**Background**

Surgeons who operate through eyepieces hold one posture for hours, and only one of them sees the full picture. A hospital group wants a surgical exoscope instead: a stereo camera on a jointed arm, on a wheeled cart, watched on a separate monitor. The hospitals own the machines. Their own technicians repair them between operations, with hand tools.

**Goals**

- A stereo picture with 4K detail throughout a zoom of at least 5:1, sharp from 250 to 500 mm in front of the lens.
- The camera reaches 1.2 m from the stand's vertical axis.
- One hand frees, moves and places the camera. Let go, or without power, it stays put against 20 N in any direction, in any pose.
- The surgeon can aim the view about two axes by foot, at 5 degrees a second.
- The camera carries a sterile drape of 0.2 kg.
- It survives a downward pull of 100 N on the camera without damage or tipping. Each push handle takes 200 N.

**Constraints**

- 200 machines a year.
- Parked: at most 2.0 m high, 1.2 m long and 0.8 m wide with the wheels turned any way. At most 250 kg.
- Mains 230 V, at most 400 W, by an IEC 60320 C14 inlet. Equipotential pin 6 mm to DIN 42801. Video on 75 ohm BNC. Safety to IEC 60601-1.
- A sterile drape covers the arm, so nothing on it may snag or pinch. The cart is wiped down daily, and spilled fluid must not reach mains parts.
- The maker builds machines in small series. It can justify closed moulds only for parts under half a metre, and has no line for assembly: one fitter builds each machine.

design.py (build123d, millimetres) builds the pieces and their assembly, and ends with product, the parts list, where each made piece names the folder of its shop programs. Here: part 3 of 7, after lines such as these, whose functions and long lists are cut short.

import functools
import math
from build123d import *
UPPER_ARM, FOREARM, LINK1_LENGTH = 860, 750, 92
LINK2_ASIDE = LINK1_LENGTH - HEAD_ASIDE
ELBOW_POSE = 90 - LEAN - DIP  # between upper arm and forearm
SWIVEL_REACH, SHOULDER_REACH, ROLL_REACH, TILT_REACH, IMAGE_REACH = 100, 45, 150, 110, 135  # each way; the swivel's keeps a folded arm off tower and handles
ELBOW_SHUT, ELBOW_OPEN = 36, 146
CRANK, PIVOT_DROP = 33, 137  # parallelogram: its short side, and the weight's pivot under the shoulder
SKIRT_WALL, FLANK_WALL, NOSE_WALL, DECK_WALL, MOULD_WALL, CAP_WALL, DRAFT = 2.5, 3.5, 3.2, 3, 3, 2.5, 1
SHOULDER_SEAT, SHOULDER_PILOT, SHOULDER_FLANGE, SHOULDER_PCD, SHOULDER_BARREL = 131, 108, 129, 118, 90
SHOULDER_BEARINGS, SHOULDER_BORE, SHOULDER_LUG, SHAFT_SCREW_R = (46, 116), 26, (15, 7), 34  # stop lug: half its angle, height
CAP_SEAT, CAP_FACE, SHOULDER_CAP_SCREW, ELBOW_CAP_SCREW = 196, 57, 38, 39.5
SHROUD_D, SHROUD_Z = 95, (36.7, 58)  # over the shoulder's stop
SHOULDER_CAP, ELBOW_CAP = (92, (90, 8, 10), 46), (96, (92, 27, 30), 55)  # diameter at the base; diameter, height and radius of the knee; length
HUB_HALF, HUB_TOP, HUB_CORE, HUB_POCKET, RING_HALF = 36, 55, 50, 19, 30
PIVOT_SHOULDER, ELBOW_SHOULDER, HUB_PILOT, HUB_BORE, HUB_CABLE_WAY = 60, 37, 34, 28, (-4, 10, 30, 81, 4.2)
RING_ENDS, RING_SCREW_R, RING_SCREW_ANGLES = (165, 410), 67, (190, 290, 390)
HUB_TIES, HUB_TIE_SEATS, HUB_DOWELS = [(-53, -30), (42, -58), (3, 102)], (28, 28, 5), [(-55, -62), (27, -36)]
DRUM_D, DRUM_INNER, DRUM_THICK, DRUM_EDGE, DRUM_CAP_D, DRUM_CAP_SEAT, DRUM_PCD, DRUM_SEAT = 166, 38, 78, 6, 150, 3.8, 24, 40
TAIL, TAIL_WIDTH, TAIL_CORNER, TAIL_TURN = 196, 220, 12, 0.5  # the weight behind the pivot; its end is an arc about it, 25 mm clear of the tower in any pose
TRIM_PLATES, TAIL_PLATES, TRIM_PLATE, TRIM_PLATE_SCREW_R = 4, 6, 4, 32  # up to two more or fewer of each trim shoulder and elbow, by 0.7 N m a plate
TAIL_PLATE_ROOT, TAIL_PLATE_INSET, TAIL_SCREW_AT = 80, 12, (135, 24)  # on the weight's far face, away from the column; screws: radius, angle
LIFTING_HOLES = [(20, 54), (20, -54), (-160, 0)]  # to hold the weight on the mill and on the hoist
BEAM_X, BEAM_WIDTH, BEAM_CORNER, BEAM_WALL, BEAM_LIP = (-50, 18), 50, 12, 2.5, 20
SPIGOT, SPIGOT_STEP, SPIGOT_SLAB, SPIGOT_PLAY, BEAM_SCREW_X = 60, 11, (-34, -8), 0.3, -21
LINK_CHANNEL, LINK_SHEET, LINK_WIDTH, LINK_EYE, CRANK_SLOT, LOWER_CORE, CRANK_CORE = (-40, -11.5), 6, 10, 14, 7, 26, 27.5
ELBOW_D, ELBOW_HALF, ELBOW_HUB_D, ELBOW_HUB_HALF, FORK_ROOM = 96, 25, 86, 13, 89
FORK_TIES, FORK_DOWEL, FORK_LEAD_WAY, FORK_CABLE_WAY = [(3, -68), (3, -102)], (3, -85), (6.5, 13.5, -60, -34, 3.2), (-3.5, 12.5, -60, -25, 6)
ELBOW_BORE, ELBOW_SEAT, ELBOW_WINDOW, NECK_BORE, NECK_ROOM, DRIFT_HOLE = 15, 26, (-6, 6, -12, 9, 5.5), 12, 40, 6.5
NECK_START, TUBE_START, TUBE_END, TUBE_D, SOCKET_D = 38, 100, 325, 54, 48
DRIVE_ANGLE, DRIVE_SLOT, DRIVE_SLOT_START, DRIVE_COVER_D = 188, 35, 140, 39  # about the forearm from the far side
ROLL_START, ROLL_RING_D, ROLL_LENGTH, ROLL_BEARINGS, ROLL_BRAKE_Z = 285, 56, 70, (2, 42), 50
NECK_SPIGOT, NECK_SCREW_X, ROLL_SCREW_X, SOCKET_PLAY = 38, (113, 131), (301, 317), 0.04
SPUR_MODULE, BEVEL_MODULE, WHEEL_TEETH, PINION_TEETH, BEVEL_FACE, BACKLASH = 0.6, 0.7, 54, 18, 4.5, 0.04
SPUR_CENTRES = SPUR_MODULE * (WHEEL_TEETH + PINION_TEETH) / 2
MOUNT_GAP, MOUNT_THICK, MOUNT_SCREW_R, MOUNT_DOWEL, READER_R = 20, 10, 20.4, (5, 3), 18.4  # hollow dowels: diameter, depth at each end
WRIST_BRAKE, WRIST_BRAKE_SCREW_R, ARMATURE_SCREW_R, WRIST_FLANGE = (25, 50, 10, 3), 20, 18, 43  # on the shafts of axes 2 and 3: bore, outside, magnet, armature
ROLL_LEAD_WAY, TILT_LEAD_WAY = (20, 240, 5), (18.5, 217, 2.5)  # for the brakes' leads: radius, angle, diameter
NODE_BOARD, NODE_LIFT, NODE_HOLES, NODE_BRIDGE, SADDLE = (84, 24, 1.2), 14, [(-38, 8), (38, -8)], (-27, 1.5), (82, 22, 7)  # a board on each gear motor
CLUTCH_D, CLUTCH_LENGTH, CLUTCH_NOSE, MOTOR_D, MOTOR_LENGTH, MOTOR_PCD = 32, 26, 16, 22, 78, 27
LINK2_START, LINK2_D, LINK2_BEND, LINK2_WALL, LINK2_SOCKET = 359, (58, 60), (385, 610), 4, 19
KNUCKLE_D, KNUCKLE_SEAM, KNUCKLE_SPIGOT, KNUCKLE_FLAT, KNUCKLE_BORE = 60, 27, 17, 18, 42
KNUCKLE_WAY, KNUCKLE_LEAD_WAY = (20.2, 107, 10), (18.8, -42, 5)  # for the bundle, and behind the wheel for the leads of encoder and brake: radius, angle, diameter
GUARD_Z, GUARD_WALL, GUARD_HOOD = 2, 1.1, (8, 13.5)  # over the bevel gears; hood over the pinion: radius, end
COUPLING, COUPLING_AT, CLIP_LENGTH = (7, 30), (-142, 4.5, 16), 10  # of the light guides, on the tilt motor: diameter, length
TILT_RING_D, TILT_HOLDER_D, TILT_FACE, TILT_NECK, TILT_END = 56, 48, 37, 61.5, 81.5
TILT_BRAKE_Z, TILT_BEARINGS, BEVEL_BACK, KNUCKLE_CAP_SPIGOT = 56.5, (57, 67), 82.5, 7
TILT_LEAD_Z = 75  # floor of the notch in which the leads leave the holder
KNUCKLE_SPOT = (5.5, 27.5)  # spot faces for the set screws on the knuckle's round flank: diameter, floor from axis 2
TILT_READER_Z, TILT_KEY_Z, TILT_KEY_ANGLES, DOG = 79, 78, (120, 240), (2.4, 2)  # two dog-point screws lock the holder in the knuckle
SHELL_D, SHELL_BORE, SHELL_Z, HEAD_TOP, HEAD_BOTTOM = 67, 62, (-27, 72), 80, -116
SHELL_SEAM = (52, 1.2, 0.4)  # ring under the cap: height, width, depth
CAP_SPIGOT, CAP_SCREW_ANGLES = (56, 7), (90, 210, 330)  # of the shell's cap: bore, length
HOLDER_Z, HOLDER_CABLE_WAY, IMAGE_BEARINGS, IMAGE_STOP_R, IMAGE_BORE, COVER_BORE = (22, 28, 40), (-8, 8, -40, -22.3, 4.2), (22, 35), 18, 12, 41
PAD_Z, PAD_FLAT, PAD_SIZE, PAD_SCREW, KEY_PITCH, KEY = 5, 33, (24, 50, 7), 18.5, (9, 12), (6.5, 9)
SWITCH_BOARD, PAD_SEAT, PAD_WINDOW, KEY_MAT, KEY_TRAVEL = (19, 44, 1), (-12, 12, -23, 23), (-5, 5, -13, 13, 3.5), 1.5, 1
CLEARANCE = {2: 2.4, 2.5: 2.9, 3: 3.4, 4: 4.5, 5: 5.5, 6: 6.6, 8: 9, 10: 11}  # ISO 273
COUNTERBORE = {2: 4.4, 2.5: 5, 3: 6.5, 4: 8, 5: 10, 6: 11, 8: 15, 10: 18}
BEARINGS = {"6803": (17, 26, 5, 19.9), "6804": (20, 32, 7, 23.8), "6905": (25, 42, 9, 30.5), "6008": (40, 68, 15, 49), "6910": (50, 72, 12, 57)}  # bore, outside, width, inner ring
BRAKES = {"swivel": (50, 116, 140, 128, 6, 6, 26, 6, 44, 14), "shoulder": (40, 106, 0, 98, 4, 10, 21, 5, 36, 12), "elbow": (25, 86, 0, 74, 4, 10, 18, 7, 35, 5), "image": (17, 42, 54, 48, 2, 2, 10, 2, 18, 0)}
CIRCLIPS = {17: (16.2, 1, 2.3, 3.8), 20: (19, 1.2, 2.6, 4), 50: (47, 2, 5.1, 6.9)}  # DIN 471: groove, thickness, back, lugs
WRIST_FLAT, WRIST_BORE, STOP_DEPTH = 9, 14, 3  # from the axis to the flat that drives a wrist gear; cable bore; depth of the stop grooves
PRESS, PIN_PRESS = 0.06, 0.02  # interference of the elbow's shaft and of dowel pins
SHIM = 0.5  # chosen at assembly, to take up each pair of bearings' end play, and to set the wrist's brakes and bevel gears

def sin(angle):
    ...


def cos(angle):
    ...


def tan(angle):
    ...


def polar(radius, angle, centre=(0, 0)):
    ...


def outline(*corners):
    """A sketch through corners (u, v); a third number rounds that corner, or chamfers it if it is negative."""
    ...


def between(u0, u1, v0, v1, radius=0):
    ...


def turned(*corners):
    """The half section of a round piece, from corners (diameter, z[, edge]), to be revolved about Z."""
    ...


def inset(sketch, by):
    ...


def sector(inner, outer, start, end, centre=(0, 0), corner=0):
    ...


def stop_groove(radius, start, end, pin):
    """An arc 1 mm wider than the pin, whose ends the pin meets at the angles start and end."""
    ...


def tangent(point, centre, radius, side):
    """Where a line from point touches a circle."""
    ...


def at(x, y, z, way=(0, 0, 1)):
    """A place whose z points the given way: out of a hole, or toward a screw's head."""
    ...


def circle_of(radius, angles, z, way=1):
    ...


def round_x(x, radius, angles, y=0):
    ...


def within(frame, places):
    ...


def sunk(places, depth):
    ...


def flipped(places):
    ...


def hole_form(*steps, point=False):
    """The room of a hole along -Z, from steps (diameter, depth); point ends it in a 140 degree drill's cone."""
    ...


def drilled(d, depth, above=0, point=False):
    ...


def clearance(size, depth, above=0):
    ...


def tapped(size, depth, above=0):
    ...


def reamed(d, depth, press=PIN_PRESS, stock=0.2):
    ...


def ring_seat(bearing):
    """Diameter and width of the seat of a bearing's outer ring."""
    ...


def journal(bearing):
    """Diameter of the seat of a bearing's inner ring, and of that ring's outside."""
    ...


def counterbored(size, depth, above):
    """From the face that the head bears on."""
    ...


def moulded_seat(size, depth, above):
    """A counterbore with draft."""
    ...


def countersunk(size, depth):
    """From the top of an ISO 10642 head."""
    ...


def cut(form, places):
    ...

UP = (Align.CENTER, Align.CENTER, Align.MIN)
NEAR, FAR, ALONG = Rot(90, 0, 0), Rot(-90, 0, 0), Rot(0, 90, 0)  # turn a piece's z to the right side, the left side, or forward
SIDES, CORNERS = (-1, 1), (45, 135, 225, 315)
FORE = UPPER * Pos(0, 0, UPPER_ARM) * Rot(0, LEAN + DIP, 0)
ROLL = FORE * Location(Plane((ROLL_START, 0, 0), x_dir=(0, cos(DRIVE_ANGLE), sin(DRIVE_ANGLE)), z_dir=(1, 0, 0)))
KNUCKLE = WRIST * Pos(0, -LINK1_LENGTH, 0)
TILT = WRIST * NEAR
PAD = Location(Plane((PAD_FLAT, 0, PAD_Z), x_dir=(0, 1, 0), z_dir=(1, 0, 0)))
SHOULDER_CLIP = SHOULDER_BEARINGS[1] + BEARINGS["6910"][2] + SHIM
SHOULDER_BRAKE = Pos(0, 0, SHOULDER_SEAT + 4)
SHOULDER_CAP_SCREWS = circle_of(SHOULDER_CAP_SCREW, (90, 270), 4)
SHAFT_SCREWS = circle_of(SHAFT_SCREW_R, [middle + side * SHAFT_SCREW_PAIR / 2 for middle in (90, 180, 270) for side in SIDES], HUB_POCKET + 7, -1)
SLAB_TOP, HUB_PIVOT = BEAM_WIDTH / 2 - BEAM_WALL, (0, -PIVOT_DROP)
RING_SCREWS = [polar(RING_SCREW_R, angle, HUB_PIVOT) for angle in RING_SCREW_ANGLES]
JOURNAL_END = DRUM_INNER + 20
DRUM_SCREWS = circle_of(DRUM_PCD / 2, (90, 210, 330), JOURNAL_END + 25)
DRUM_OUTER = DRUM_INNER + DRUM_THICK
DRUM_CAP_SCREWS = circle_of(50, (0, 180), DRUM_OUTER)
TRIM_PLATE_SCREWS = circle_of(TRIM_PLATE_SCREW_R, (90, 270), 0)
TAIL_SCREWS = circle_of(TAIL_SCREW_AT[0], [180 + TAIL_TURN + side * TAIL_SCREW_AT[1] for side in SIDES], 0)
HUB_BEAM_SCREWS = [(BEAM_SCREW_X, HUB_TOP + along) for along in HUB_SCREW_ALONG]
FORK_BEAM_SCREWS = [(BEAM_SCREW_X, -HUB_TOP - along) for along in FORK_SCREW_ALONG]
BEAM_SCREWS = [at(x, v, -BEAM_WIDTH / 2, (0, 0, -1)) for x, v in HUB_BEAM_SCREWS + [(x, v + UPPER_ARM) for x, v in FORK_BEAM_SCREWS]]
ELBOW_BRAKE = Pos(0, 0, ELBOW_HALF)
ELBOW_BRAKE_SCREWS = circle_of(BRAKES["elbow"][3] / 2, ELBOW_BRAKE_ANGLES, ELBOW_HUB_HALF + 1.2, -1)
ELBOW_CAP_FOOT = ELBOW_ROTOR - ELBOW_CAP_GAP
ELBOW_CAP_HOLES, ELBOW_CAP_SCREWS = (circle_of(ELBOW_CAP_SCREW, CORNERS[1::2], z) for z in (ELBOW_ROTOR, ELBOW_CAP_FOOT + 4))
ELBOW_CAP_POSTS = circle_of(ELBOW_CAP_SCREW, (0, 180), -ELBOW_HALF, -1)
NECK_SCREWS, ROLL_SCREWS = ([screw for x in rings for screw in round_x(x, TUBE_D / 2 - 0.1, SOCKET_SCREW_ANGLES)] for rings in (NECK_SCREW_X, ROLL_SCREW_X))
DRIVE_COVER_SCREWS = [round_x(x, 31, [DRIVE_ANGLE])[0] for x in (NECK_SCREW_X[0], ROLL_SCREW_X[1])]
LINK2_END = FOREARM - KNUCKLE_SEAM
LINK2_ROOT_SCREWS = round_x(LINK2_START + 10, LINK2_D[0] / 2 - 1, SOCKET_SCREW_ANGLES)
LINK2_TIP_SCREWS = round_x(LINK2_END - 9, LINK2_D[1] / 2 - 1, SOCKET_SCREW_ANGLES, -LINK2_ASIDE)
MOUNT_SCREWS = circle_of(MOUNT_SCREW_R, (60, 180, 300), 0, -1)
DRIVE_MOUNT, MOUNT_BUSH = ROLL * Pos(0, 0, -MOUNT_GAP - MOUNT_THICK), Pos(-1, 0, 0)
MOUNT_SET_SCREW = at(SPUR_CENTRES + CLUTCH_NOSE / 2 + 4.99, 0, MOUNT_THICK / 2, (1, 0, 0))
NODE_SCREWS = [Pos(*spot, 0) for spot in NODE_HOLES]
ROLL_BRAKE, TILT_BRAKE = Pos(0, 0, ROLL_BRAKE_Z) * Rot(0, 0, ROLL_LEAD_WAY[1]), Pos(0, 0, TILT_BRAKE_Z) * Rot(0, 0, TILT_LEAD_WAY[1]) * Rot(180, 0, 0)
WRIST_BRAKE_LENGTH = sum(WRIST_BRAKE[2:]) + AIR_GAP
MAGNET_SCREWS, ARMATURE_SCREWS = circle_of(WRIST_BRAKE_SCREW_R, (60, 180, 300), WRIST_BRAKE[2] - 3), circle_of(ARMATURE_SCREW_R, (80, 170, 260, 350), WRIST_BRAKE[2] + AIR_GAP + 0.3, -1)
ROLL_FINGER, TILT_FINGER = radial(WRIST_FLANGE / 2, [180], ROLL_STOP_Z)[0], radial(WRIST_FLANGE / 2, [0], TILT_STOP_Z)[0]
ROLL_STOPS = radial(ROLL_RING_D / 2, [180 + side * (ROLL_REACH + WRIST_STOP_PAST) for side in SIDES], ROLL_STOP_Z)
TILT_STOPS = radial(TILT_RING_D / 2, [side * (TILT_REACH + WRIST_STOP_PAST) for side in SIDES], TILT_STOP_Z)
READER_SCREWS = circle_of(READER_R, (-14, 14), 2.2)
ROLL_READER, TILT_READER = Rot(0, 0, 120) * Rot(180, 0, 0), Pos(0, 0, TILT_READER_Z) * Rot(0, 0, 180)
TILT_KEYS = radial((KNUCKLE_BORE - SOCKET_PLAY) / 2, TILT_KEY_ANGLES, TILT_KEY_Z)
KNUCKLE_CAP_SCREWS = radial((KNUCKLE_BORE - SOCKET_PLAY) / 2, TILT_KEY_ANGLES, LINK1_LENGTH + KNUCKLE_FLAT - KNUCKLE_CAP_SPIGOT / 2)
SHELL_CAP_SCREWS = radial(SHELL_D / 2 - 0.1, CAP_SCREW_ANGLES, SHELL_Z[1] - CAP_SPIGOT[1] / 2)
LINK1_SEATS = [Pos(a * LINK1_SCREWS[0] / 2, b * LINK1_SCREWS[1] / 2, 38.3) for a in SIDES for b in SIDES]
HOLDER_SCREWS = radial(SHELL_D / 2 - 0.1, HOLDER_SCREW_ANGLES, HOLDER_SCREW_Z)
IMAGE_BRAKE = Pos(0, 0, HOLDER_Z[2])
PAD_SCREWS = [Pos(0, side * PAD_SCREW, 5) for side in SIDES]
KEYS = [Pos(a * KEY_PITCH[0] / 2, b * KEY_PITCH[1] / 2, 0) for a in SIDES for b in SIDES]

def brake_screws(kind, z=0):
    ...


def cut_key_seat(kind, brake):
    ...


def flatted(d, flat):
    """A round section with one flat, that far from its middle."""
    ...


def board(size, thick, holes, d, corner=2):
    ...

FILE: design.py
@functools.cache
def shoulder_shaft_blank():
    seat, ring = journal("6910")
    tail, clip, end = BRAKES["shoulder"][0], SHOULDER_CLIP, SHOULDER_SEAT + 4 + BRAKES["shoulder"][8]
    with BuildPart() as shaft:
        revolve(turned((SHOULDER_BORE, HUB_HALF - 4, -1), (HUB_PILOT - 0.04, HUB_HALF - 4, -0.5), (HUB_PILOT - 0.04, HUB_HALF), (SHOULDER_BARREL - 1, HUB_HALF, -0.5), (SHOULDER_BARREL - 1, HUB_HALF + 8, -0.5), (ring - 2, HUB_HALF + 8), (ring - 2, SHOULDER_BEARINGS[0]), (seat, SHOULDER_BEARINGS[0]),
                       *clip_groove(seat, clip), (seat, clip + 6, -1), (tail, clip + 6), (tail, end, -1), (SHOULDER_BORE, end, -1)), Axis.Z)
    return shaft.part


def clip_groove(shaft, z, way=1):
    groove, thick = CIRCLIPS[round(shaft)][:2]
    return [(shaft, z), (groove, z), (groove, z + way * (thick + 0.1)), (shaft, z + way * (thick + 0.1))]


def shoulder_notch():
    """The flange's rim is cut back for the stop lug, over the shoulder's range."""
    half = SHOULDER_REACH + SHOULDER_LUG[0]
    return sector(SHOULDER_BARREL / 2 - 12, SHOULDER_BARREL / 2 + 4, -half, half, corner=3)


def make_shoulder_shaft():
    with BuildPart() as shaft:
        add(shoulder_shaft_blank())
        extrude(Plane.XY.offset(HUB_HALF) * shoulder_notch(), 8, mode=Mode.SUBTRACT)
        cut(drilled(6, 8), sunk(SHAFT_SCREWS, HUB_HALF - HUB_POCKET - 7))  # tapped M6
        cut_key_seat("shoulder", SHOULDER_BRAKE)
    return shaft.part


def make_stop_shroud():
    """Keeps fingers and drape out of the stop's notch"""
    with BuildPart() as shroud:
        revolve(turned((SHOULDER_BARREL + 0.1, SHROUD_Z[0]), (SHROUD_D, SHROUD_Z[0], -0.5), (SHROUD_D, SHROUD_Z[1], -1), (SHOULDER_BARREL + 0.1, SHROUD_Z[1], -0.5)), Axis.Z)
    return shroud.part


def cap_skin(form, wall=0):
    base, (waist, height, bend), length = form
    with BuildPart() as skin:
        revolve(turned((0, 0), (base - 2 * wall, 0), (waist - 2 * wall, height, bend), (CAP_FACE - 1.4 * wall, length - wall, 2), (0, length - wall)), Axis.Z)
    return skin.part


def cap(form, screws, size, foot=0):
    """A conical cap on two screws; foot is the height at which their bosses begin."""
    length, boss = form[-1], COUNTERBORE[size] / 2 + 1.5
    with BuildPart() as cone:
        add(cap_skin(form))
        add(cap_skin(form, CAP_WALL), mode=Mode.SUBTRACT)
        with BuildPart():
            with Locations(*[(screw.position.X, screw.position.Y, foot) for screw in screws]):
                Cone(boss, boss + length * tan(DRAFT), length, align=UP)
            add(cap_skin(form, 0.5), mode=Mode.INTERSECT)
        cut(moulded_seat(size, 30, length), screws)
    return cone.part


def make_shoulder_cap():
    return cap(SHOULDER_CAP, SHOULDER_CAP_SCREWS, 4)


def add_spigot(root, way):
    """The low step of the end that goes into the beam"""
    x0, x1 = BEAM_X[0] + BEAM_WALL + SPIGOT_PLAY / 2, BEAM_X[1] - BEAM_WALL - SPIGOT_PLAY / 2
    end = way * (HUB_TOP + SPIGOT)
    extrude(outline((x0, root), (x1, root), (x1, end, -1), (x0, end, -1)), SPIGOT_STEP, dir=(0, 0, 1))


def slab(body, way):
    """The raised part of a spigot, blended into the body that it leaves."""
    end = way * (HUB_TOP + SPIGOT - 2)
    with BuildSketch() as sketch:
        add(body)
        add(outline((SPIGOT_SLAB[0], 0), (SPIGOT_SLAB[1], 0), (SPIGOT_SLAB[1], end, 3), (SPIGOT_SLAB[0], end, 3)))
        fillet([v for v in sketch.vertices() if min(abs(v.X - x) for x in SPIGOT_SLAB) < 0.01 and 20 < way * v.Y < HUB_TOP + 1], 4.2)
    return sketch.sketch


def hub_outline():
    rear, front, nose = (BEAM_X[0] + BEAM_WALL + SPIGOT_PLAY / 2, HUB_TOP), (BEAM_X[1] - BEAM_WALL - SPIGOT_PLAY / 2, HUB_TOP), (26, 0)
    with BuildSketch() as sketch:
        add(outline(rear, tangent(rear, HUB_PIVOT, DRUM_D / 2, 1), tangent(nose, HUB_PIVOT, DRUM_D / 2, -1), (*nose, 60), front))
        with Locations(HUB_PIVOT):
            Circle(DRUM_D / 2)
    return sketch.sketch


def dowel_slot():
    """One dowel locates the left half of the hub; the other, in this slot, only keeps it from turning"""
    (x0, y0), (x1, y1) = HUB_DOWELS
    with BuildSketch() as slot:
        with Locations((x1, y1)):
            SlotOverall(8, 6.04, rotation=math.degrees(math.atan2(y1 - y0, x1 - x0)))
    return slot.sketch

def hub_half(side):
    """Half of the upper arm's root, from the parting outward: it joins shoulder shaft, weight pivot and beam."""
    outside, width = ring_seat("6008")
    with BuildPart() as half:
        extrude(hub_outline(), HUB_HALF)
        add_spigot(HUB_TOP - 1, 1)
        extrude(slab(hub_outline(), 1), SLAB_TOP - SPIGOT_PLAY * (side < 0))
        extrude(sector(HUB_CORE, DRUM_D, *RING_ENDS, HUB_PIVOT, 8.5), RING_HALF, mode=Mode.SUBTRACT)
        with BuildSketch() as room:
            with Locations(HUB_PIVOT):
                Circle(42)
            add(between(LINK_CHANNEL[0], 16, -PIVOT_DROP, 42))
            fillet([v for v in room.vertices() if v.Y > 0], 8.5)
        extrude(amount=HUB_POCKET, mode=Mode.SUBTRACT)
        extrude(between(*LINK_CHANNEL, 0, HUB_TOP + SPIGOT + 1), LINK_SHEET / 2 + 1.5, mode=Mode.SUBTRACT)
        cut(hole_form((outside + 1, 0), (outside, 0.5), (outside, width), (PIVOT_SHOULDER, width), (PIVOT_SHOULDER, 20)), [at(*HUB_PIVOT, HUB_POCKET, (0, 0, -1))])
        cut(countersunk(6, 8), [Pos(*spot, HUB_HALF) for spot in RING_SCREWS])
        cut(reamed(6, 12, PIN_PRESS * (side < 0)), [at(*spot, 0, (0, 0, -1)) for spot in HUB_DOWELS[:2 if side < 0 else 1]])
        if side < 0:
            extrude(between(*HUB_CABLE_WAY), HUB_POCKET, mode=Mode.SUBTRACT)  # cable way into the beam
            cut(hole_form((HUB_PILOT, 0), (HUB_PILOT, 4.5), (HUB_BORE, 4.5), (HUB_BORE, 20)), [Pos(0, 0, HUB_HALF)])
            cut(counterbored(6, 11, 8), SHAFT_SCREWS)
            cut(tapped(6, 14), [at(*spot, 0, (0, 0, -1)) for spot in HUB_TIES[:2]])
            cut(drilled(6, SPIGOT_STEP), [Pos(*HUB_TIES[2], SPIGOT_STEP)])  # tapped M6
        else:
            extrude(dowel_slot(), 11, mode=Mode.SUBTRACT)
            cut(counterbored(6, 30, 40), [Pos(*spot, z) for spot, z in zip(HUB_TIES, HUB_TIE_SEATS)])
            cut(drilled(8, SLAB_TOP), [Pos(*spot, SLAB_TOP) for spot in HUB_BEAM_SCREWS])  # tapped M8
            mirror(about=Plane.XY, mode=Mode.REPLACE)
    return half.part


def make_right_hub():
    return hub_half(-1)


def make_left_hub():
    return hub_half(1)


def make_middle_weight():
    with BuildPart() as weight:
        extrude(sector(HUB_CORE + 1.5, DRUM_D / 2, RING_ENDS[0] + 1.5, RING_ENDS[1] - 1.5, HUB_PIVOT, 8), RING_HALF, both=True)
        cut(tapped(6, 14), [at(*spot, side * RING_HALF, (0, 0, side)) for spot in RING_SCREWS for side in SIDES])
    return weight.part


@functools.cache
def weight_shaft_blank():
    """Both journals, and between them the lower crank of the parallelogram"""
    seat, ring = journal("6008")
    half = [(LOWER_CORE, CRANK_SLOT / 2), (80, CRANK_SLOT / 2), (80, 12.5, -0.5), (ring - 2, 12.5), (ring - 2, HUB_POCKET - SHIM), (seat, HUB_POCKET - SHIM), (seat, HUB_HALF - 1), (DRUM_SEAT - 0.04, HUB_HALF), (DRUM_SEAT - 0.04, JOURNAL_END, -1), (0, JOURNAL_END)]
    with BuildPart() as shaft:
        revolve(turned(*half, *[(d, -z, *edge) for d, z, *edge in half[::-1]]), Axis.Z)
    return shaft.part


def make_weight_shaft():
    with BuildPart() as shaft:
        add(weight_shaft_blank())
        cut(drilled(6 - PIN_PRESS, 30), [Pos(-CRANK, 0, 15)])
        for turn in (Rot(), Rot(180, 0, 0)):
            cut(tapped(8, 19), within(turn, sunk(DRUM_SCREWS, 25)))
    return shaft.part


def cut_drum_holes():
    cut(hole_form((DRUM_SEAT + 1, 0), (DRUM_SEAT, 0.5), (DRUM_SEAT, JOURNAL_END - DRUM_INNER)), [at(0, 0, DRUM_INNER, (0, 0, -1))])
    cut(counterbored(8, 26, DRUM_THICK), DRUM_SCREWS)
    cut(tapped(4, 14), DRUM_CAP_SCREWS)


@functools.cache
def weight_disc_blank():
    with BuildPart() as disc:
        revolve(turned((0, DRUM_INNER), (DRUM_D, DRUM_INNER, -2), (DRUM_D, DRUM_OUTER, DRUM_EDGE), (0, DRUM_OUTER)), Axis.Z)
    return disc.part


def make_weight_disc():
    with BuildPart() as disc:
        add(weight_disc_blank())
        cut_drum_holes()
    return disc.part


def counterweight_outline():
    spread = math.degrees(math.asin(TAIL_WIDTH / 2 / TAIL))
    corners = [polar(TAIL, 180 + TAIL_TURN + side * spread) for side in SIDES]
    roots = [tangent(corner, (0, 0), DRUM_D / 2, side) for side, corner in zip(SIDES, corners)]
    with BuildSketch() as sketch:
        with BuildLine():
            ThreePointArc(corners[0], polar(TAIL, 180 + TAIL_TURN), corners[1])
            ThreePointArc(roots[0], (DRUM_D / 2, 0), roots[1])
            for root, corner in zip(roots, corners):
                Line(root, corner)
        make_face()
        fillet(sketch.vertices().sort_by(Axis.X)[:2], TAIL_CORNER)
    return sketch.sketch


def make_counterweight():
    """The far third of the drum, drawn out behind the pivot into the lever that balances the forearm."""
    with BuildPart() as weight:
        extrude(Plane.XY.offset(DRUM_INNER) * counterweight_outline(), DRUM_THICK)
        fillet(weight.faces().sort_by(Axis.Z)[-1].edges(), DRUM_EDGE)
        cut_drum_holes()
        cut(tapped(5, 18), sunk(TRIM_PLATE_SCREWS, -DRUM_OUTER))
        cut(tapped(8, 25), sunk(TAIL_SCREWS, -DRUM_OUTER))
        for turn in (Pos(0, 0, DRUM_OUTER), at(0, 0, DRUM_INNER, (0, 0, -1))):
            cut(hole_form((COUNTERBORE[8], 0), (COUNTERBORE[8], 6), (CLEARANCE[8], 7.8), (CLEARANCE[8], DRUM_THICK / 2)), [Pos(*spot) * turn for spot in LIFTING_HOLES])
    return weight.part


@functools.cache
def make_trim_plate():
    """Centred on the pivot, it weighs on the shoulder alone"""
    with BuildPart() as plate:
        Cylinder(DRUM_CAP_D / 2, TRIM_PLATE, align=UP)
        cut(clearance(4, TRIM_PLATE), sunk(DRUM_CAP_SCREWS, DRUM_OUTER - TRIM_PLATE))
        cut(clearance(5, TRIM_PLATE), sunk(TRIM_PLATE_SCREWS, -TRIM_PLATE))
    return plate.part


@functools.cache
def make_tail_plate():
    """Behind the pivot, it trims the forearm's balance"""
    with BuildPart() as plate:
        with BuildSketch() as flat:
            add(counterweight_outline())
            offset(amount=-TAIL_PLATE_INSET + 1)
            Circle(TAIL_PLATE_ROOT, mode=Mode.SUBTRACT)
            offset(amount=-7)
            offset(amount=6)
        extrude(amount=TRIM_PLATE)
        cut(clearance(8, TRIM_PLATE), sunk(TAIL_SCREWS, -TRIM_PLATE))
    return plate.part


def drum_cap_skin(wall=0):
    with BuildPart() as skin:
        with BuildSketch(Plane.XZ):
            with BuildLine():
                TangentArc((0, 7 - wall), (DRUM_CAP_D / 2, 1.5 - wall), tangent=(1, 0))
                Polyline((DRUM_CAP_D / 2, 1.5 - wall), (DRUM_CAP_D / 2, -3), (0, -3), (0, 7 - wall))
            make_face()
        revolve(axis=Axis.Z)
        split(bisect_by=Plane.XY)
    return skin.part


@functools.cache
def make_drum_cap():
    with BuildPart() as dome:
        add(drum_cap_skin())
        add(drum_cap_skin(CAP_WALL), mode=Mode.SUBTRACT)
        with Locations(*sunk(DRUM_CAP_SCREWS, DRUM_OUTER)):
            Cone(5, 5.3, 3.4, align=UP)
        cut(hole_form((9.4, -3), (9.2, -0.12), (CLEARANCE[4], 2.23), (CLEARANCE[4], 5)), sunk(DRUM_CAP_SCREWS, DRUM_OUTER - DRUM_CAP_SEAT))  # the heads lie under the dome
    return dome.part


# ================================================================ upper arm and axis 4
def make_beam():
    """Along its own y, like the hub and the fork that it joins."""
    with BuildPart() as beam:
        with BuildSketch(Plane.XZ.offset(-HUB_TOP)):
            section = between(*BEAM_X, -BEAM_WIDTH / 2, BEAM_WIDTH / 2, BEAM_CORNER)
            add(section)
            add(inset(section, BEAM_WALL), mode=Mode.SUBTRACT)
        extrude(amount=HUB_TOP + BEAM_LIP - UPPER_ARM)
        cut(drilled(ELBOW_D + 1, 60), [Pos(0, UPPER_ARM, 30)])
        cut(clearance(8, 4), BEAM_SCREWS)
    return beam.part


def make_tie_link():
    """Runs inside the beam, from the weight's crank to the forearm's"""
    with BuildPart() as link:
        with BuildSketch() as flat:
            add(between(-LINK_WIDTH / 2, LINK_WIDTH / 2, 0, UPPER_ARM + PIVOT_DROP))
            with Locations((0, 0), (0, UPPER_ARM + PIVOT_DROP)):
                Circle(LINK_EYE / 2)
            fillet([v for v in flat.vertices() if abs(abs(v.X) - LINK_WIDTH / 2) < 0.01], 6)
            with Locations((0, 0), (0, UPPER_ARM + PIVOT_DROP)):
                Circle(4, mode=Mode.SUBTRACT)
        extrude(amount=LINK_SHEET / 2, both=True)
    return link.part


def elbow_stop():
    return stop_groove(CRANK, 90 + ELBOW_SHUT, 90 + ELBOW_OPEN, 6)


def fork_half(side):
    """Half of the elbow's housing, open toward the forearm."""
    outside, width = ring_seat("6905")
    cheek, front = ELBOW_HUB_HALF + 1, BEAM_X[1] - BEAM_WALL - SPIGOT_PLAY / 2
    with BuildSketch() as disc:
        Circle(ELBOW_D / 2)
    with BuildPart() as half:
        extrude(disc.sketch, ELBOW_HALF)
        add_spigot(0, -1)
        extrude(slab(disc.sketch, -1), SLAB_TOP - SPIGOT_PLAY * (side < 0))
        with BuildSketch():
            Circle(FORK_ROOM / 2)
            add(outline((0, 0), (front, -30), (front, -60), (70, -60), (70, 70), polar(70, 88)))
        extrude(amount=cheek, mode=Mode.SUBTRACT)
        extrude(between(*LINK_CHANNEL, -HUB_TOP - SPIGOT - 1, 0), LINK_SHEET / 2 + 1.5, mode=Mode.SUBTRACT)
        cut(hole_form((outside + 1, 0), (outside, 0.5), (outside, width), (ELBOW_SHOULDER, width), (ELBOW_SHOULDER, 12)), [at(0, 0, cheek, (0, 0, -1))])
        cut(reamed(4, 7, PIN_PRESS * (side < 0)), [at(*FORK_DOWEL, 0, (0, 0, -1))])
        if side < 0:
            extrude(Plane.XY.offset(cheek) * elbow_stop(), ELBOW_HALF, mode=Mode.SUBTRACT)
            extrude(Plane.XY.offset(cheek + 3) * between(*FORK_LEAD_WAY), ELBOW_HALF, mode=Mode.SUBTRACT)  # way for the brake's lead
            cut(countersunk(4, ELBOW_HALF - cheek), ELBOW_BRAKE_SCREWS)
            cut(drilled(5, SPIGOT_STEP), [Pos(*spot, SPIGOT_STEP) for spot in FORK_TIES])  # tapped M5
        else:
            extrude(Plane.XY.offset(SPIGOT_STEP) * between(*FORK_CABLE_WAY), ELBOW_HALF, mode=Mode.SUBTRACT)  # cable way into the beam
            cut(tapped(2.5, 7), flipped(sunk(ELBOW_CAP_POSTS, 2 * ELBOW_HALF)))
            cut(drilled(DRIFT_HOLE, ELBOW_HALF - cheek), circle_of(CRANK, [90 + ELBOW_POSE], ELBOW_HALF))  # a guide pin lines up the tie link through it, and the crank pin is pressed in and drawn, with a strip between hub and cheek
            cut(counterbored(5, 6, 10), [Pos(*spot, 5.5) for spot in FORK_TIES])
            cut(drilled(8, SLAB_TOP), [Pos(*spot, SLAB_TOP) for spot in FORK_BEAM_SCREWS])  # tapped M8
            mirror(about=Plane.XY, mode=Mode.REPLACE)
    return half.part


def make_right_fork():
    return fork_half(-1)


def make_left_fork():
    return fork_half(1)


@functools.cache
def make_elbow_cap():
    return cap(ELBOW_CAP, ELBOW_CAP_SCREWS, 2.5, ELBOW_CAP_FOOT)


ELBOW_BOSS = ELBOW_HUB_HALF + 1 - SHIM


@functools.cache
def elbow_hub_blank():
    """As turned about the forearm's axis."""
    end = TUBE_START + NECK_SPIGOT
    with BuildPart() as blank:
        revolve(ALONG * turned((0, -ELBOW_HUB_D / 2 - 1), (ELBOW_HUB_D + 4, -ELBOW_HUB_D / 2 - 1), (ELBOW_HUB_D + 4, NECK_START), (42, NECK_START), (TUBE_D, TUBE_START - 3), (TUBE_D, TUBE_START), (SOCKET_D - SOCKET_PLAY, TUBE_START),
                               (SOCKET_D - SOCKET_PLAY, end, -0.7), (NECK_ROOM, end, -0.5), (NECK_ROOM, TUBE_START - 6), (NECK_BORE, TUBE_START - 6, -1), (NECK_BORE, 0), (0, 0)), Axis.X)
    return blank.part


def elbow_hub_outline():
    """The drum, and the neck, whose underside is cut back to fold against the beam."""
    under = lambda x: (BEAM_X[1] + 1.5 - x * sin(ELBOW_SHUT)) / cos(ELBOW_SHUT)
    with BuildSketch() as sketch:
        Circle(ELBOW_HUB_D / 2)
        add(outline((20, 19), (20, under(20)), (80, under(80)), (150, -40), (150, 40), (NECK_START + 18, 40), (NECK_START + 18, 23.5)))
        fillet([v for v in sketch.vertices() if abs(math.hypot(v.X, v.Y) - ELBOW_HUB_D / 2) < 0.01 and abs(v.Y) > 1], 3.2)
    return sketch.sketch


def crank_slot():
    """Where the tie link swings in the hub"""
    lower, top = polar(CRANK_CORE / 2, -90 - ELBOW_SHUT), polar(60, 133)
    with BuildSketch() as sketch:
        add(outline(top, tangent(top, (0, 0), CRANK_CORE / 2, 1), lower, polar(60, -ELBOW_SHUT, lower), (0, -80), (-80, -80), (-80, 60)))
        Circle(CRANK_CORE / 2, mode=Mode.SUBTRACT)
    return sketch.sketch


def make_elbow_hub():
    with BuildPart() as hub:
        add(elbow_hub_blank())
        extrude(Plane.XZ * elbow_hub_outline(), 50, both=True, mode=Mode.INTERSECT)
        for turn in (NEAR, FAR):
            revolve(turn * turned((30, ELBOW_HUB_HALF), (ELBOW_D + 4, ELBOW_HUB_HALF), (ELBOW_D + 4, 50), (0, 50), (0, ELBOW_BOSS), (30, ELBOW_BOSS)), Axis.Y, mode=Mode.SUBTRACT)
        extrude(Plane.XZ * crank_slot(), CRANK_SLOT / 2, both=True, mode=Mode.SUBTRACT)
        cut(drilled(ELBOW_SEAT, 40), [NEAR * Pos(0, 0, 20)])
        cut(drilled(6 - PIN_PRESS, 40), [NEAR * Pos(-CRANK, 0, 20)])
        cut(drilled(18, 40), within(NEAR, circle_of(29, (55, 100, 235, 285), 20)))  # to lighten it
        cut(drilled(3, 12), sunk(NECK_SCREWS, 2) + sunk(DRIVE_COVER_SCREWS[:1], 6))  # tapped M3
    return hub.part


@functools.cache
def elbow_shaft_blank():
    seat, end = journal("6905")[0], ELBOW_HALF + BRAKES["elbow"][8]
    with BuildPart() as shaft:
        revolve(turned((ELBOW_BORE, -ELBOW_HALF - 1, -1), (seat, -ELBOW_HALF - 1, -0.7), (seat, -ELBOW_BOSS), (ELBOW_SEAT + PRESS, -ELBOW_BOSS, -0.3), (ELBOW_SEAT + PRESS, ELBOW_BOSS, -0.3),
                       (seat, ELBOW_BOSS), (seat, end, -0.7), (ELBOW_BORE, end, -1)), Axis.Z)
    return shaft.part


def make_elbow_shaft():
    """Hollow; the cables come in from the forearm by a window and leave at the far end"""
    with BuildPart() as shaft:
        add(elbow_shaft_blank())
        extrude(Plane.YZ * between(*ELBOW_WINDOW), 15, mode=Mode.SUBTRACT)
        cut_key_seat("elbow", ELBOW_BRAKE)
    return shaft.part


# ================================================================ forearm and axis 3
DRIVE_SIDE = Rot(DRIVE_ANGLE - 90, 0, 0)  # turns +z toward the roll drive


def drive_slot():
    return DRIVE_SIDE * between(DRIVE_SLOT_START, TUBE_END + 20, -DRIVE_SLOT / 2, DRIVE_SLOT / 2, 12)


@functools.cache
def forearm_tube_blank():
    """Both ends are bored for their spigots."""
    inner, rear, front = SOCKET_D - 1, TUBE_START + NECK_SPIGOT + 1, ROLL_START - MOUNT_GAP - MOUNT_THICK - 1
    with BuildPart() as tube:
        revolve(ALONG * turned((SOCKET_D, TUBE_START, -0.4), (TUBE_D, TUBE_START), (TUBE_D, TUBE_END), (SOCKET_D, TUBE_END, -0.4), (SOCKET_D, front), (inner, front), (inner, rear), (SOCKET_D, rear)), Axis.X)
    return tube.part


def make_forearm_tube():
    with BuildPart() as tube:
        add(forearm_tube_blank())
        extrude(drive_slot(), 30, mode=Mode.SUBTRACT)
        cut(countersunk(3, 4), NECK_SCREWS + ROLL_SCREWS)
        cut(clearance(3, 10), DRIVE_COVER_SCREWS[:1])
    return tube.part


def make_drive_cover():
    """The dark bulge along the forearm, over motor and clutch."""
    start, end = TUBE_START + 4, TUBE_END - 0.5

    def body(wall):
        with BuildPart() as solid:
            with BuildSketch(Plane.YZ.offset(start + wall)):
                with Locations((0, SPUR_CENTRES / 2)):
                    SlotCenterToCenter(SPUR_CENTRES, DRIVE_COVER_D - 2 * wall, rotation=90)
            extrude(amount=end - start - 2 * wall)
            nose = outline((start - 1, 0), (end + 1, 0), (end + 1, 50), (start + 42, 50), (start - 1, TUBE_D / 2 + 2))
            extrude(Plane.XZ * inset(nose, wall), 30, both=True, mode=Mode.INTERSECT)
        return solid.part

    screws = within(DRIVE_SIDE.inverse(), DRIVE_COVER_SCREWS)
    with BuildPart() as cover:
        add(body(0))
        add(body(2), mode=Mode.SUBTRACT)
        with BuildPart():
            with Locations(*sunk(screws, 12)):
                Cylinder(5.5, 30, align=UP)
            add(body(1), mode=Mode.INTERSECT)
        revolve(ALONG * turned((0, 0), (TUBE_D, 0), (TUBE_D, TUBE_END), (0, TUBE_END)), Axis.X, mode=Mode.SUBTRACT)
        with Locations(screws[1]):  # this boss reaches through the slot to the roll housing
            Cylinder(4.5, 31 - SOCKET_D / 2 + 0.05, align=(Align.CENTER, Align.CENTER, Align.MAX))
        cut(counterbored(3, 12, 15), screws)
    return cover.part


BRAKE_BORE = WRIST_BRAKE[1] + 0.1


@functools.cache
def roll_housing_blank():
    outside, width = ring_seat("6804")
    seam = TUBE_END - ROLL_START
    with BuildPart() as housing:
        revolve(turned((outside, 0, -0.4), (SOCKET_D - SOCKET_PLAY, 0, -0.5), (SOCKET_D - SOCKET_PLAY, seam), (ROLL_RING_D, seam, -0.5), (ROLL_RING_D, ROLL_LENGTH, -0.5),
                       (BRAKE_BORE, ROLL_LENGTH, -0.4), (BRAKE_BORE, ROLL_BRAKE_Z), (outside, ROLL_BRAKE_Z, -0.4), (outside, ROLL_BEARINGS[1]), (outside - 3, ROLL_BEARINGS[1]), (outside - 3, ROLL_BEARINGS[0] + width), (outside, ROLL_BEARINGS[0] + width)), Axis.Z)
    return housing.part


def cut_magnet_holes(brake, lead, depth):
    """Three screws, and the way for the lead."""
    cut(tapped(2.5, 6), within(brake, sunk(MAGNET_SCREWS, MAGNET_SCREWS[0].position.Z)))
    cut(drilled(lead[2], depth), [brake * Pos(lead[0], 0, 0)])


def cut_armature_holes(brake, finger):
    """Four screws, and the pin that meets the stops."""
    cut(tapped(2.5, 6), within(brake, sunk(ARMATURE_SCREWS, WRIST_BRAKE_LENGTH - ARMATURE_SCREWS[0].position.Z)))
    cut(reamed(3, 7), [finger])


def make_roll_housing():
    into = ROLL.inverse() * FORE
    with BuildPart() as housing:
        add(roll_housing_blank())
        cut_magnet_holes(ROLL_BRAKE, ROLL_LEAD_WAY, ROLL_BRAKE_Z)
        cut(drilled(4, 4, 1), ROLL_STOPS)  # tapped M4
        cut(drilled(*MOUNT_DOWEL), MOUNT_SCREWS)
        cut(tapped(3, 8), sunk(MOUNT_SCREWS, MOUNT_DOWEL[1]))
        cut(tapped(2, 5), sunk(within(ROLL_READER, READER_SCREWS), 2.2))
        cut(drilled(3, 14), within(into, sunk(ROLL_SCREWS, 2) + sunk(DRIVE_COVER_SCREWS[1:], 6)))  # tapped M3
    return housing.part


ROLL_WHEEL_BACK, WHEEL_FACE = -3.7, 6.3
ROLL_WHEEL_END = ROLL_WHEEL_BACK - WHEEL_FACE
ROLL_CLIP = ROLL_WHEEL_END - SHIM


@functools.cache
def roll_shaft_blank():
    (seat, ring), width = journal("6804"), BEARINGS["6804"][2]
    shoulder, flange, seam = ROLL_BEARINGS[1] + width + SHIM, ROLL_BRAKE_Z + WRIST_BRAKE_LENGTH, LINK2_START - ROLL_START
    with BuildPart() as shaft:
        revolve(turned((WRIST_BORE, ROLL_CLIP - 3.5, -0.7), (seat, ROLL_CLIP - 3.5, -0.5), *clip_groove(seat, ROLL_CLIP, -1)[::-1], (seat, shoulder), (ring - 0.3, shoulder), (ring - 0.3, flange),
                       (WRIST_FLANGE, flange, -0.3), (WRIST_FLANGE, ROLL_LENGTH + 0.7), (ROLL_RING_D, ROLL_LENGTH + 0.7, -0.3), (ROLL_RING_D, seam),
                       (SOCKET_D - 0.06, seam), (SOCKET_D - 0.06, seam + 17, -0.7), (35, seam + 17, -0.5), (35, seam + 3), (WRIST_BORE, seam + 3, -1)), Axis.Z)
    return shaft.part


def make_roll_shaft():
    with BuildPart() as shaft:
        add(roll_shaft_blank())
        extrude(Plane.XY.offset(ROLL_BEARINGS[0]) * between(WRIST_FLAT, 12, -10, 10), -20, mode=Mode.SUBTRACT)
        cut_armature_holes(ROLL_BRAKE, ROLL_FINGER)
        cut(drilled(3, 9), within(ROLL.inverse() * FORE, sunk(LINK2_ROOT_SCREWS, 3.5)))  # tapped M3
    return shaft.part


def make_drive_mount():
    """Holds the roll drive beside the hollow shaft; three hollow dowels set the gears' centres"""
    with BuildPart() as mount:
        with BuildSketch() as plate:
            Circle(SOCKET_D / 2 - 0.1)
            with Locations((SPUR_CENTRES, 0)):
                Circle(13.5)
            fillet([v for v in plate.vertices() if abs(v.Y) > 1], 5.5)
        extrude(amount=MOUNT_THICK)
        cut(drilled(CLUTCH_NOSE, MOUNT_THICK), [Pos(SPUR_CENTRES, 0, MOUNT_THICK)])
        cut(drilled(18, MOUNT_THICK), [MOUNT_BUSH * Pos(0, 0, MOUNT_THICK)])
        cut(clearance(3, MOUNT_THICK), MOUNT_SCREWS)
        cut(drilled(*MOUNT_DOWEL), flipped(sunk(MOUNT_SCREWS, MOUNT_THICK)))
        cut(drilled(4, 7, 1), [MOUNT_SET_SCREW])  # tapped M4
    return mount.part


def tooth_flank(module, teeth, backlash):
    """Points (radius, half angle in degrees) up one flank of a 20 degree involute tooth."""
    pitch = module * teeth / 2
    base, root, tip = pitch * cos(20), pitch - 1.25 * module, pitch + module
    involute = lambda r: math.tan(a := math.acos(min(base / r, 1))) - a
    start = max(base, root)
    radii = [root] * (root < base) + [start + (tip - start) * k / 4 for k in range(5)]
    return [(r, math.degrees((math.pi * module / 2 - backlash) / 2 / pitch + involute(pitch) - involute(r))) for r in radii]


def spur_outline(module, teeth):
    points = tooth_flank(module, teeth, BACKLASH)
    with BuildSketch() as gear:
        with BuildLine():
            for k in range(teeth):
                middle = 360 * k / teeth
                for side in SIDES:
                    Spline(*[polar(r, middle + side * a) for r, a in points[-5:]])
                    if len(points) > 5:
                        Line(*[polar(r, middle + side * a) for r, a in points[:2]])
                CenterArc((0, 0), points[-1][0], middle - points[-1][1], 2 * points[-1][1])
                CenterArc((0, 0), points[0][0], middle + points[0][1], 360 / teeth - 2 * points[0][1])
        make_face()
    return gear.sketch


def roll_wheel_blank():
    tip = SPUR_MODULE * (WHEEL_TEETH + 2)
    with BuildPart() as wheel:
        revolve(turned((17.5, ROLL_WHEEL_END), (tip, ROLL_WHEEL_END), (tip, ROLL_WHEEL_BACK), (23.5, ROLL_WHEEL_BACK), (23.5, ROLL_BEARINGS[0]), (17.5, ROLL_BEARINGS[0])), Axis.Z)
    return wheel.part


def wheel_bore():
    return flatted(20.04, WRIST_FLAT + 0.02)


def make_roll_wheel():
    with BuildPart() as wheel:
        add(roll_wheel_blank())
        extrude(spur_outline(SPUR_MODULE, WHEEL_TEETH), 20, both=True, mode=Mode.INTERSECT)
        extrude(wheel_bore(), 20, both=True, mode=Mode.SUBTRACT)
    return wheel.part


PINION_TEETH_Z, CLUTCH_SHAFT = (19, 27), (8, 5, 29)  # from the drive's seat; shaft: diameter, that of its end, length


def roll_pinion_blank():
    tip = SPUR_MODULE * (PINION_TEETH + 2)
    with BuildPart() as pinion:
        revolve(turned((4, PINION_TEETH_Z[0]), (tip, PINION_TEETH_Z[0]), (tip, PINION_TEETH_Z[1]), (4, PINION_TEETH_Z[1])), Axis.Z)
    return pinion.part


def pinion_bore():
    """The flat carries the torque; as in the wheels, retaining compound fills the play."""
    return flatted(CLUTCH_SHAFT[1] + 0.03, 2.02)


def make_roll_pinion():
    with BuildPart() as pinion:
        add(roll_pinion_blank())
        extrude(Rot(0, 0, 180 / PINION_TEETH) * spur_outline(SPUR_MODULE, PINION_TEETH), 40, mode=Mode.INTERSECT)
        extrude(pinion_bore(), 40, mode=Mode.SUBTRACT)
    return pinion.part


@functools.cache
def make_wrist_node():
    return board(NODE_BOARD[:2], NODE_BOARD[2], NODE_SCREWS, 2.2)


@functools.cache
def make_node_saddle():
    """Bonded on a gear motor, under its board"""
    length, width, height = SADDLE
    with BuildPart() as saddle:
        extrude(between(-length / 2, length / 2, -width / 2, width / 2, 2), -height)
        cut(drilled(MOTOR_D + 0.2, length), [at(length / 2, 0, -NODE_LIFT, (1, 0, 0))])
        cut(drilled(3, height), NODE_SCREWS)  # heat-set inserts
        cut(drilled(9, height), [Pos(*NODE_BRIDGE)])  # air under the motor bridge
    return saddle.part


# ================================================================ link 2 and axis 2
def link2_section(x, wall):
    """Round at both ends and fuller between, where the link swings out to pass the head."""
    start, end = LINK2_BEND
    share = min(max((x - start) / (end - start), 0), 1)
    y, steep = -LINK2_ASIDE * (1 - cos(180 * share)) / 2, LINK2_ASIDE * math.pi * sin(180 * share) / 2 / (end - start)
    along = (x - LINK2_START) / (LINK2_END - LINK2_START)
    radius, power = (LINK2_D[0] + (LINK2_D[1] - LINK2_D[0]) * along) / 2 - wall, 2 + 0.5 * sin(180 * along) ** 2
    reach = lambda angle: radius / (abs(cos(angle)) ** power + abs(sin(angle)) ** power) ** (1 / power)
    with BuildSketch(Plane.YZ.offset(x)) as section:
        with BuildLine():
            add(Edge.make_spline([Vector(y + reach(a) * cos(a) * math.hypot(1, steep), reach(a) * sin(a)) for a in range(90, 450, 15)], periodic=True, parameters=list(range(25))))
        make_face()
    return section.sketch


@functools.cache
def link2_body(wall=0):
    start, end = LINK2_START + (LINK2_SOCKET - 1) * bool(wall), LINK2_END - (LINK2_SOCKET - 1) * bool(wall)
    with BuildPart() as body:
        loft([link2_section(start + (end - start) * k / 16, wall) for k in range(17)])
    return body.part


LINK2_MOUTHS = [at(LINK2_START, 0, 0, (-1, 0, 0)), at(LINK2_END, -LINK2_ASIDE, 0, (1, 0, 0))]


def make_link2():
    with BuildPart() as link:
        add(link2_body())
        add(link2_body(LINK2_WALL), mode=Mode.SUBTRACT)
        cut(hole_form((SOCKET_D + 1, 0), (SOCKET_D, 0.5), (SOCKET_D, LINK2_SOCKET)), LINK2_MOUTHS)
        cut(hole_form((12.72, -3), (3.4, 1.66), (3.4, 7)), LINK2_ROOT_SCREWS + LINK2_TIP_SCREWS)
    return link.part


@functools.cache
def knuckle_blank():
    back = -KNUCKLE_SEAM - KNUCKLE_SPIGOT
    with BuildPart() as blank:
        with BuildSketch(Plane.XY):
            with BuildLine():
                CenterArc((0, 0), KNUCKLE_D / 2, 0, 90)
                Polyline((0, KNUCKLE_D / 2), (-KNUCKLE_SEAM, KNUCKLE_D / 2), (-KNUCKLE_SEAM, SOCKET_D / 2 - 0.03), (back + 0.7, SOCKET_D / 2 - 0.03), (back, SOCKET_D / 2 - 0.73),
                         (back, CLUTCH_NOSE / 2 + 0.5), (back + 0.5, CLUTCH_NOSE / 2), (-14, CLUTCH_NOSE / 2), (-14, 0), (KNUCKLE_D / 2, 0))
            make_face()
        revolve(axis=Axis.X)
    return blank.part


NOSE_SCREW = round_x(-KNUCKLE_SEAM - KNUCKLE_SPIGOT + 5, SOCKET_D / 2, [180])[0]


def make_knuckle():
    back, spot, wall = KNUCKLE_SEAM + KNUCKLE_SPIGOT, KNUCKLE_SPOT[0], KNUCKLE_SPOT[1] - (KNUCKLE_BORE - SOCKET_PLAY) / 2
    with BuildPart() as knuckle:
        add(knuckle_blank())
        for turn in (NEAR, FAR):
            cut(drilled(TILT_HOLDER_D + 0.4, 20), [turn * Pos(0, 0, KNUCKLE_FLAT + 20)])
        cut(drilled(KNUCKLE_BORE, 60), [NEAR * Pos(0, 0, 30)])
        for (radius, angle, d), way in ((KNUCKLE_WAY, back - 4), (KNUCKLE_LEAD_WAY, back - 14)):  # cable ways
            cut(hole_form((d, 0), (d, way), (0, way + 0.3 * d)), [at(-back, *polar(radius, angle), (-1, 0, 0))])
        cut(tapped(3, 8, 1), within(KNUCKLE.inverse() * FORE, sunk(LINK2_TIP_SCREWS, 5)))
        cut(drilled(4, 17, 1), [NOSE_SCREW])  # tapped M4
        for size, screws in ((4, TILT_KEYS), (3, KNUCKLE_CAP_SCREWS)):  # tapped M4 and M3, from a spot face
            cut(hole_form((spot, -15), (spot, -wall), (size, -wall), (size, 1)), within(KNUCKLE.inverse() * TILT, screws))
    return knuckle.part


def make_knuckle_cap():
    """Carries the knuckle's dome on over the gears; it slips in, and two set screws hold it."""
    rim, spigot, end = math.sqrt((KNUCKLE_D / 2) ** 2 - (KNUCKLE_FLAT + 0.5) ** 2), (KNUCKLE_BORE - SOCKET_PLAY) / 2, KNUCKLE_FLAT - KNUCKLE_CAP_SPIGOT
    with BuildPart() as dome:
        with BuildSketch(Plane.XZ):
            with BuildLine():
                TangentArc((0, KNUCKLE_D / 2), (rim, KNUCKLE_FLAT + 0.5), tangent=(1, 0))
                Polyline((rim, KNUCKLE_FLAT + 0.5), (rim, KNUCKLE_FLAT), (spigot, KNUCKLE_FLAT), (spigot, end + 0.4), (spigot - 0.4, end),
                         (19, end), (19, KNUCKLE_FLAT + 2), (0, KNUCKLE_FLAT + 2), (0, KNUCKLE_D / 2))
            make_face()
        revolve(axis=Axis.Z)
    return dome.part

def make_gear_guard():
    """Walls the bevel gears off from the cables; it is bonded into the knuckle, against the holder, once the mesh is set"""
    outside, rim, (hood, end) = KNUCKLE_BORE - 0.1, LINK1_LENGTH - TILT_END, GUARD_HOOD
    arch = lambda wall, top: Plane.YZ.offset(wall - end) * outline((-hood - wall, top), (-hood - wall, -hood - wall, hood + wall - 0.5), (hood + wall, -hood - wall, hood + wall - 0.5), (hood + wall, top))
    with BuildPart() as guard:
        revolve(turned((WRIST_BORE, GUARD_Z, -0.4), (outside, GUARD_Z), (outside, rim, -0.3), (outside - 2 * GUARD_WALL, rim), (outside - 2 * GUARD_WALL, GUARD_Z + GUARD_WALL), (WRIST_BORE, GUARD_Z + GUARD_WALL)), Axis.Z)
        extrude(arch(GUARD_WALL, GUARD_Z + GUARD_WALL), hood + GUARD_WALL, dir=(-1, 0, 0))
        extrude(arch(0, rim + 1), hood + GUARD_WALL, dir=(-1, 0, 0), mode=Mode.SUBTRACT)
        Cylinder(outside / 2, 4 * rim, mode=Mode.INTERSECT)
    return guard.part


def make_coupling_clip():
    """Bonded on the tilt motor; the head's light guides part from the arm's here"""
    (_, side, high), half = COUPLING_AT, COUPLING_AT[1] + COUPLING[0] / 2 + 1.2
    with BuildPart() as clip:
        with BuildSketch(Plane.YZ):
            add(outline((-half, 7.5), (half, 7.5), (half, high + half - side, half - side), (-half, high + half - side, half - side)))
            Circle(MOTOR_D / 2 + 0.1, mode=Mode.SUBTRACT)
            with Locations((-side, high), (side, high)):
                Circle(COUPLING[0] / 2 + 0.1, mode=Mode.SUBTRACT)
        extrude(amount=CLIP_LENGTH / 2, both=True)
    return clip.part


@functools.cache
def tilt_holder_blank():
    outside, width = ring_seat("6804")
    flat, spigot = LINK1_LENGTH - KNUCKLE_FLAT, KNUCKLE_BORE - SOCKET_PLAY
    with BuildPart() as holder:
        revolve(turned((outside, TILT_BRAKE_Z, -0.3), (BRAKE_BORE, TILT_BRAKE_Z), (BRAKE_BORE, TILT_FACE, -0.4), (TILT_RING_D, TILT_FACE, -0.5), (TILT_RING_D, TILT_NECK - 2.5), (TILT_HOLDER_D, TILT_NECK),
                       (TILT_HOLDER_D, flat), (spigot, flat), (spigot, TILT_END, -0.4), (outside, TILT_END, -0.4),
                       (outside, TILT_BEARINGS[1]), (outside - 3, TILT_BEARINGS[1]), (outside - 3, TILT_BEARINGS[0] + width), (outside, TILT_BEARINGS[0] + width)), Axis.Z)
    return holder.part


def reader_seat():
    return TILT_READER * sector(10, KNUCKLE_BORE / 2 + 5, -27, 49)


def lead_notch():
    return TILT_READER * Pos(0, 0, TILT_LEAD_Z - TILT_READER_Z) * sector(10, KNUCKLE_BORE / 2 + 5, 26, 49)


def make_tilt_holder():
    with BuildPart() as holder:
        add(tilt_holder_blank())
        cut_magnet_holes(TILT_BRAKE, TILT_LEAD_WAY, TILT_END - TILT_BRAKE_Z)
        cut(drilled(4, 4, 1), TILT_STOPS)  # tapped M4
        extrude(reader_seat(), TILT_END - TILT_READER_Z, mode=Mode.SUBTRACT)
        extrude(lead_notch(), TILT_END - TILT_LEAD_Z, mode=Mode.SUBTRACT)
        cut(tapped(2, 5), sunk(within(TILT_READER, READER_SCREWS), 2.2))
        cut(drilled(2.5, DOG[1] + 0.5, 1), TILT_KEYS)
    return holder.part


# ================================================================ link 1, axis 1 and head
BEVEL_FLOOR = BEVEL_BACK + 2
TILT_CLIP = BEVEL_FLOOR + SHIM


@functools.cache
def link1_blank():
    (seat, ring), flange = journal("6804"), TILT_BRAKE_Z - WRIST_BRAKE_LENGTH
    with BuildPart() as link:
        revolve(turned((WRIST_BORE, 23), (TILT_RING_D, 23), (TILT_RING_D, TILT_FACE - 0.7, -0.5), (WRIST_FLANGE, TILT_FACE - 0.7), (WRIST_FLANGE, flange, -0.3), (ring - 0.3, flange),
                       (ring - 0.3, TILT_BEARINGS[0] - SHIM), (seat, TILT_BEARINGS[0] - SHIM), *clip_groove(seat, TILT_CLIP), (seat, TILT_CLIP + 3, -0.5), (WRIST_BORE, TILT_CLIP + 3, -0.7)), Axis.Z)
    return link.part


def make_link1():
    """A saddle on the joint 1 shell, and the hollow shaft of axis 2."""
    with BuildPart() as link:
        add(link1_blank())
        cut(drilled(SHELL_D, 80), [at(0, 40, 0, (0, 1, 0))])
        extrude(Plane.XY.offset(TILT_BEARINGS[1] + 7) * between(WRIST_FLAT, 12, -10, 10), 20, mode=Mode.SUBTRACT)
        cut(counterbored(2.5, 12, 6), LINK1_SEATS)
        cut_armature_holes(TILT_BRAKE, TILT_FINGER)
    return link.part


@functools.cache
def shell_blank():
    z, width, depth = SHELL_SEAM
    seam = [(SHELL_D, z), (SHELL_D - 2 * depth, z), (SHELL_D - 2 * depth, z + width), (SHELL_D, z + width)]
    with BuildPart() as shell:
        revolve(turned((SHELL_BORE, SHELL_Z[0], -0.5), (SHELL_D, SHELL_Z[0], -1), *seam, (SHELL_D, SHELL_Z[1]), (SHELL_BORE, SHELL_Z[1], -0.4)), Axis.Z)
    return shell.part


def make_shell():
    """Brass, to bring the head's centre of gravity up to axis 2."""
    with BuildPart() as shell:
        add(shell_blank())
        extrude(Plane(PAD) * between(*PAD_SEAT), 3, mode=Mode.SUBTRACT)
        extrude(Plane(PAD) * between(*PAD_WINDOW), -5, mode=Mode.SUBTRACT)
        cut(drilled(2, 4), sunk(within(PAD, PAD_SCREWS), 5))  # tapped M2
        cut(drilled(16, 8), [NEAR * Pos(0, 0, SHELL_D / 2 + 1)])
        cut(drilled(2.5, 10), within(NEAR, LINK1_SEATS))  # tapped M2.5
        cut(countersunk(2.5, 4), HOLDER_SCREWS)
        cut(countersunk(2, 4), SHELL_CAP_SCREWS)
    return shell.part


@functools.cache
def shell_cap_blank():
    spigot, (bore, length) = SHELL_BORE - 0.06, CAP_SPIGOT
    with BuildPart() as lid:
        revolve(turned((0, HEAD_TOP), (SHELL_D, HEAD_TOP, 4), (SHELL_D, SHELL_Z[1]), (spigot, SHELL_Z[1]), (spigot, SHELL_Z[1] - length, -0.4), (bore, SHELL_Z[1] - length, -1), (bore, HEAD_TOP - 2.5), (0, HEAD_TOP - 2.5)), Axis.Z)
    return lid.part


def make_shell_cap():
    with BuildPart() as lid:
        add(shell_cap_blank())
        cut(drilled(2, 5), sunk(SHELL_CAP_SCREWS, 2))  # tapped M2
    return lid.part


@functools.cache
def image_holder_blank():
    outside, width = ring_seat("6803")
    bottom, flange, top = HOLDER_Z
    with BuildPart() as holder:
        revolve(turned((outside, bottom, -0.4), (44, bottom, -0.5), (44, flange), (SHELL_BORE - 0.06, flange, -0.5), (SHELL_BORE - 0.06, top, -0.5), (outside, top, -0.4),
                       (outside, IMAGE_BEARINGS[1]), (outside - 2.5, IMAGE_BEARINGS[1]), (outside - 2.5, IMAGE_BEARINGS[0] + width), (outside, IMAGE_BEARINGS[0] + width)), Axis.Z)
    return holder.part


def image_stop():
    return stop_groove(IMAGE_STOP_R, -IMAGE_REACH, IMAGE_REACH, 3)


def make_image_holder():
    """Carries the bearings and the brake of axis 1"""
    with BuildPart() as holder:
        add(image_holder_blank())
        extrude(Plane.XY.offset(HOLDER_Z[0]) * image_stop(), STOP_DEPTH, mode=Mode.SUBTRACT)
        extrude(between(*HOLDER_CABLE_WAY), 50, mode=Mode.SUBTRACT)  # cable way
        cut(tapped(2, 6), within(IMAGE_BRAKE, brake_screws("image")))
        cut(tapped(2.5, 6.5, 1), sunk(HOLDER_SCREWS, 2.4))
    return holder.part


def make_switch_board():
    return board(SWITCH_BOARD[:2], SWITCH_BOARD[2], PAD_SCREWS, 2.2)


def make_keypad():
    """Four silicone keys on one mat: zoom in and out, focus near and far."""
    with BuildPart() as keypad:
        with BuildSketch():
            RectangleRounded(SWITCH_BOARD[0], 28, 2)
        extrude(amount=KEY_MAT)
        extrude(between(-8.9, 8.9, -12, 12, 2), KEY_TRAVEL, mode=Mode.SUBTRACT)  # leaves the web that the keys hang in
        for key in KEYS:
            extrude(key * Pos(0, 0, KEY_MAT) * between(-KEY[0] / 2, KEY[0] / 2, -KEY[1] / 2, KEY[1] / 2, 2), PAD_SIZE[2] - KEY_MAT, taper=2)
            extrude(key * between(-2.1, 2.1, -3.3, 3.3, 1), 2.3, mode=Mode.SUBTRACT)
    return keypad.part
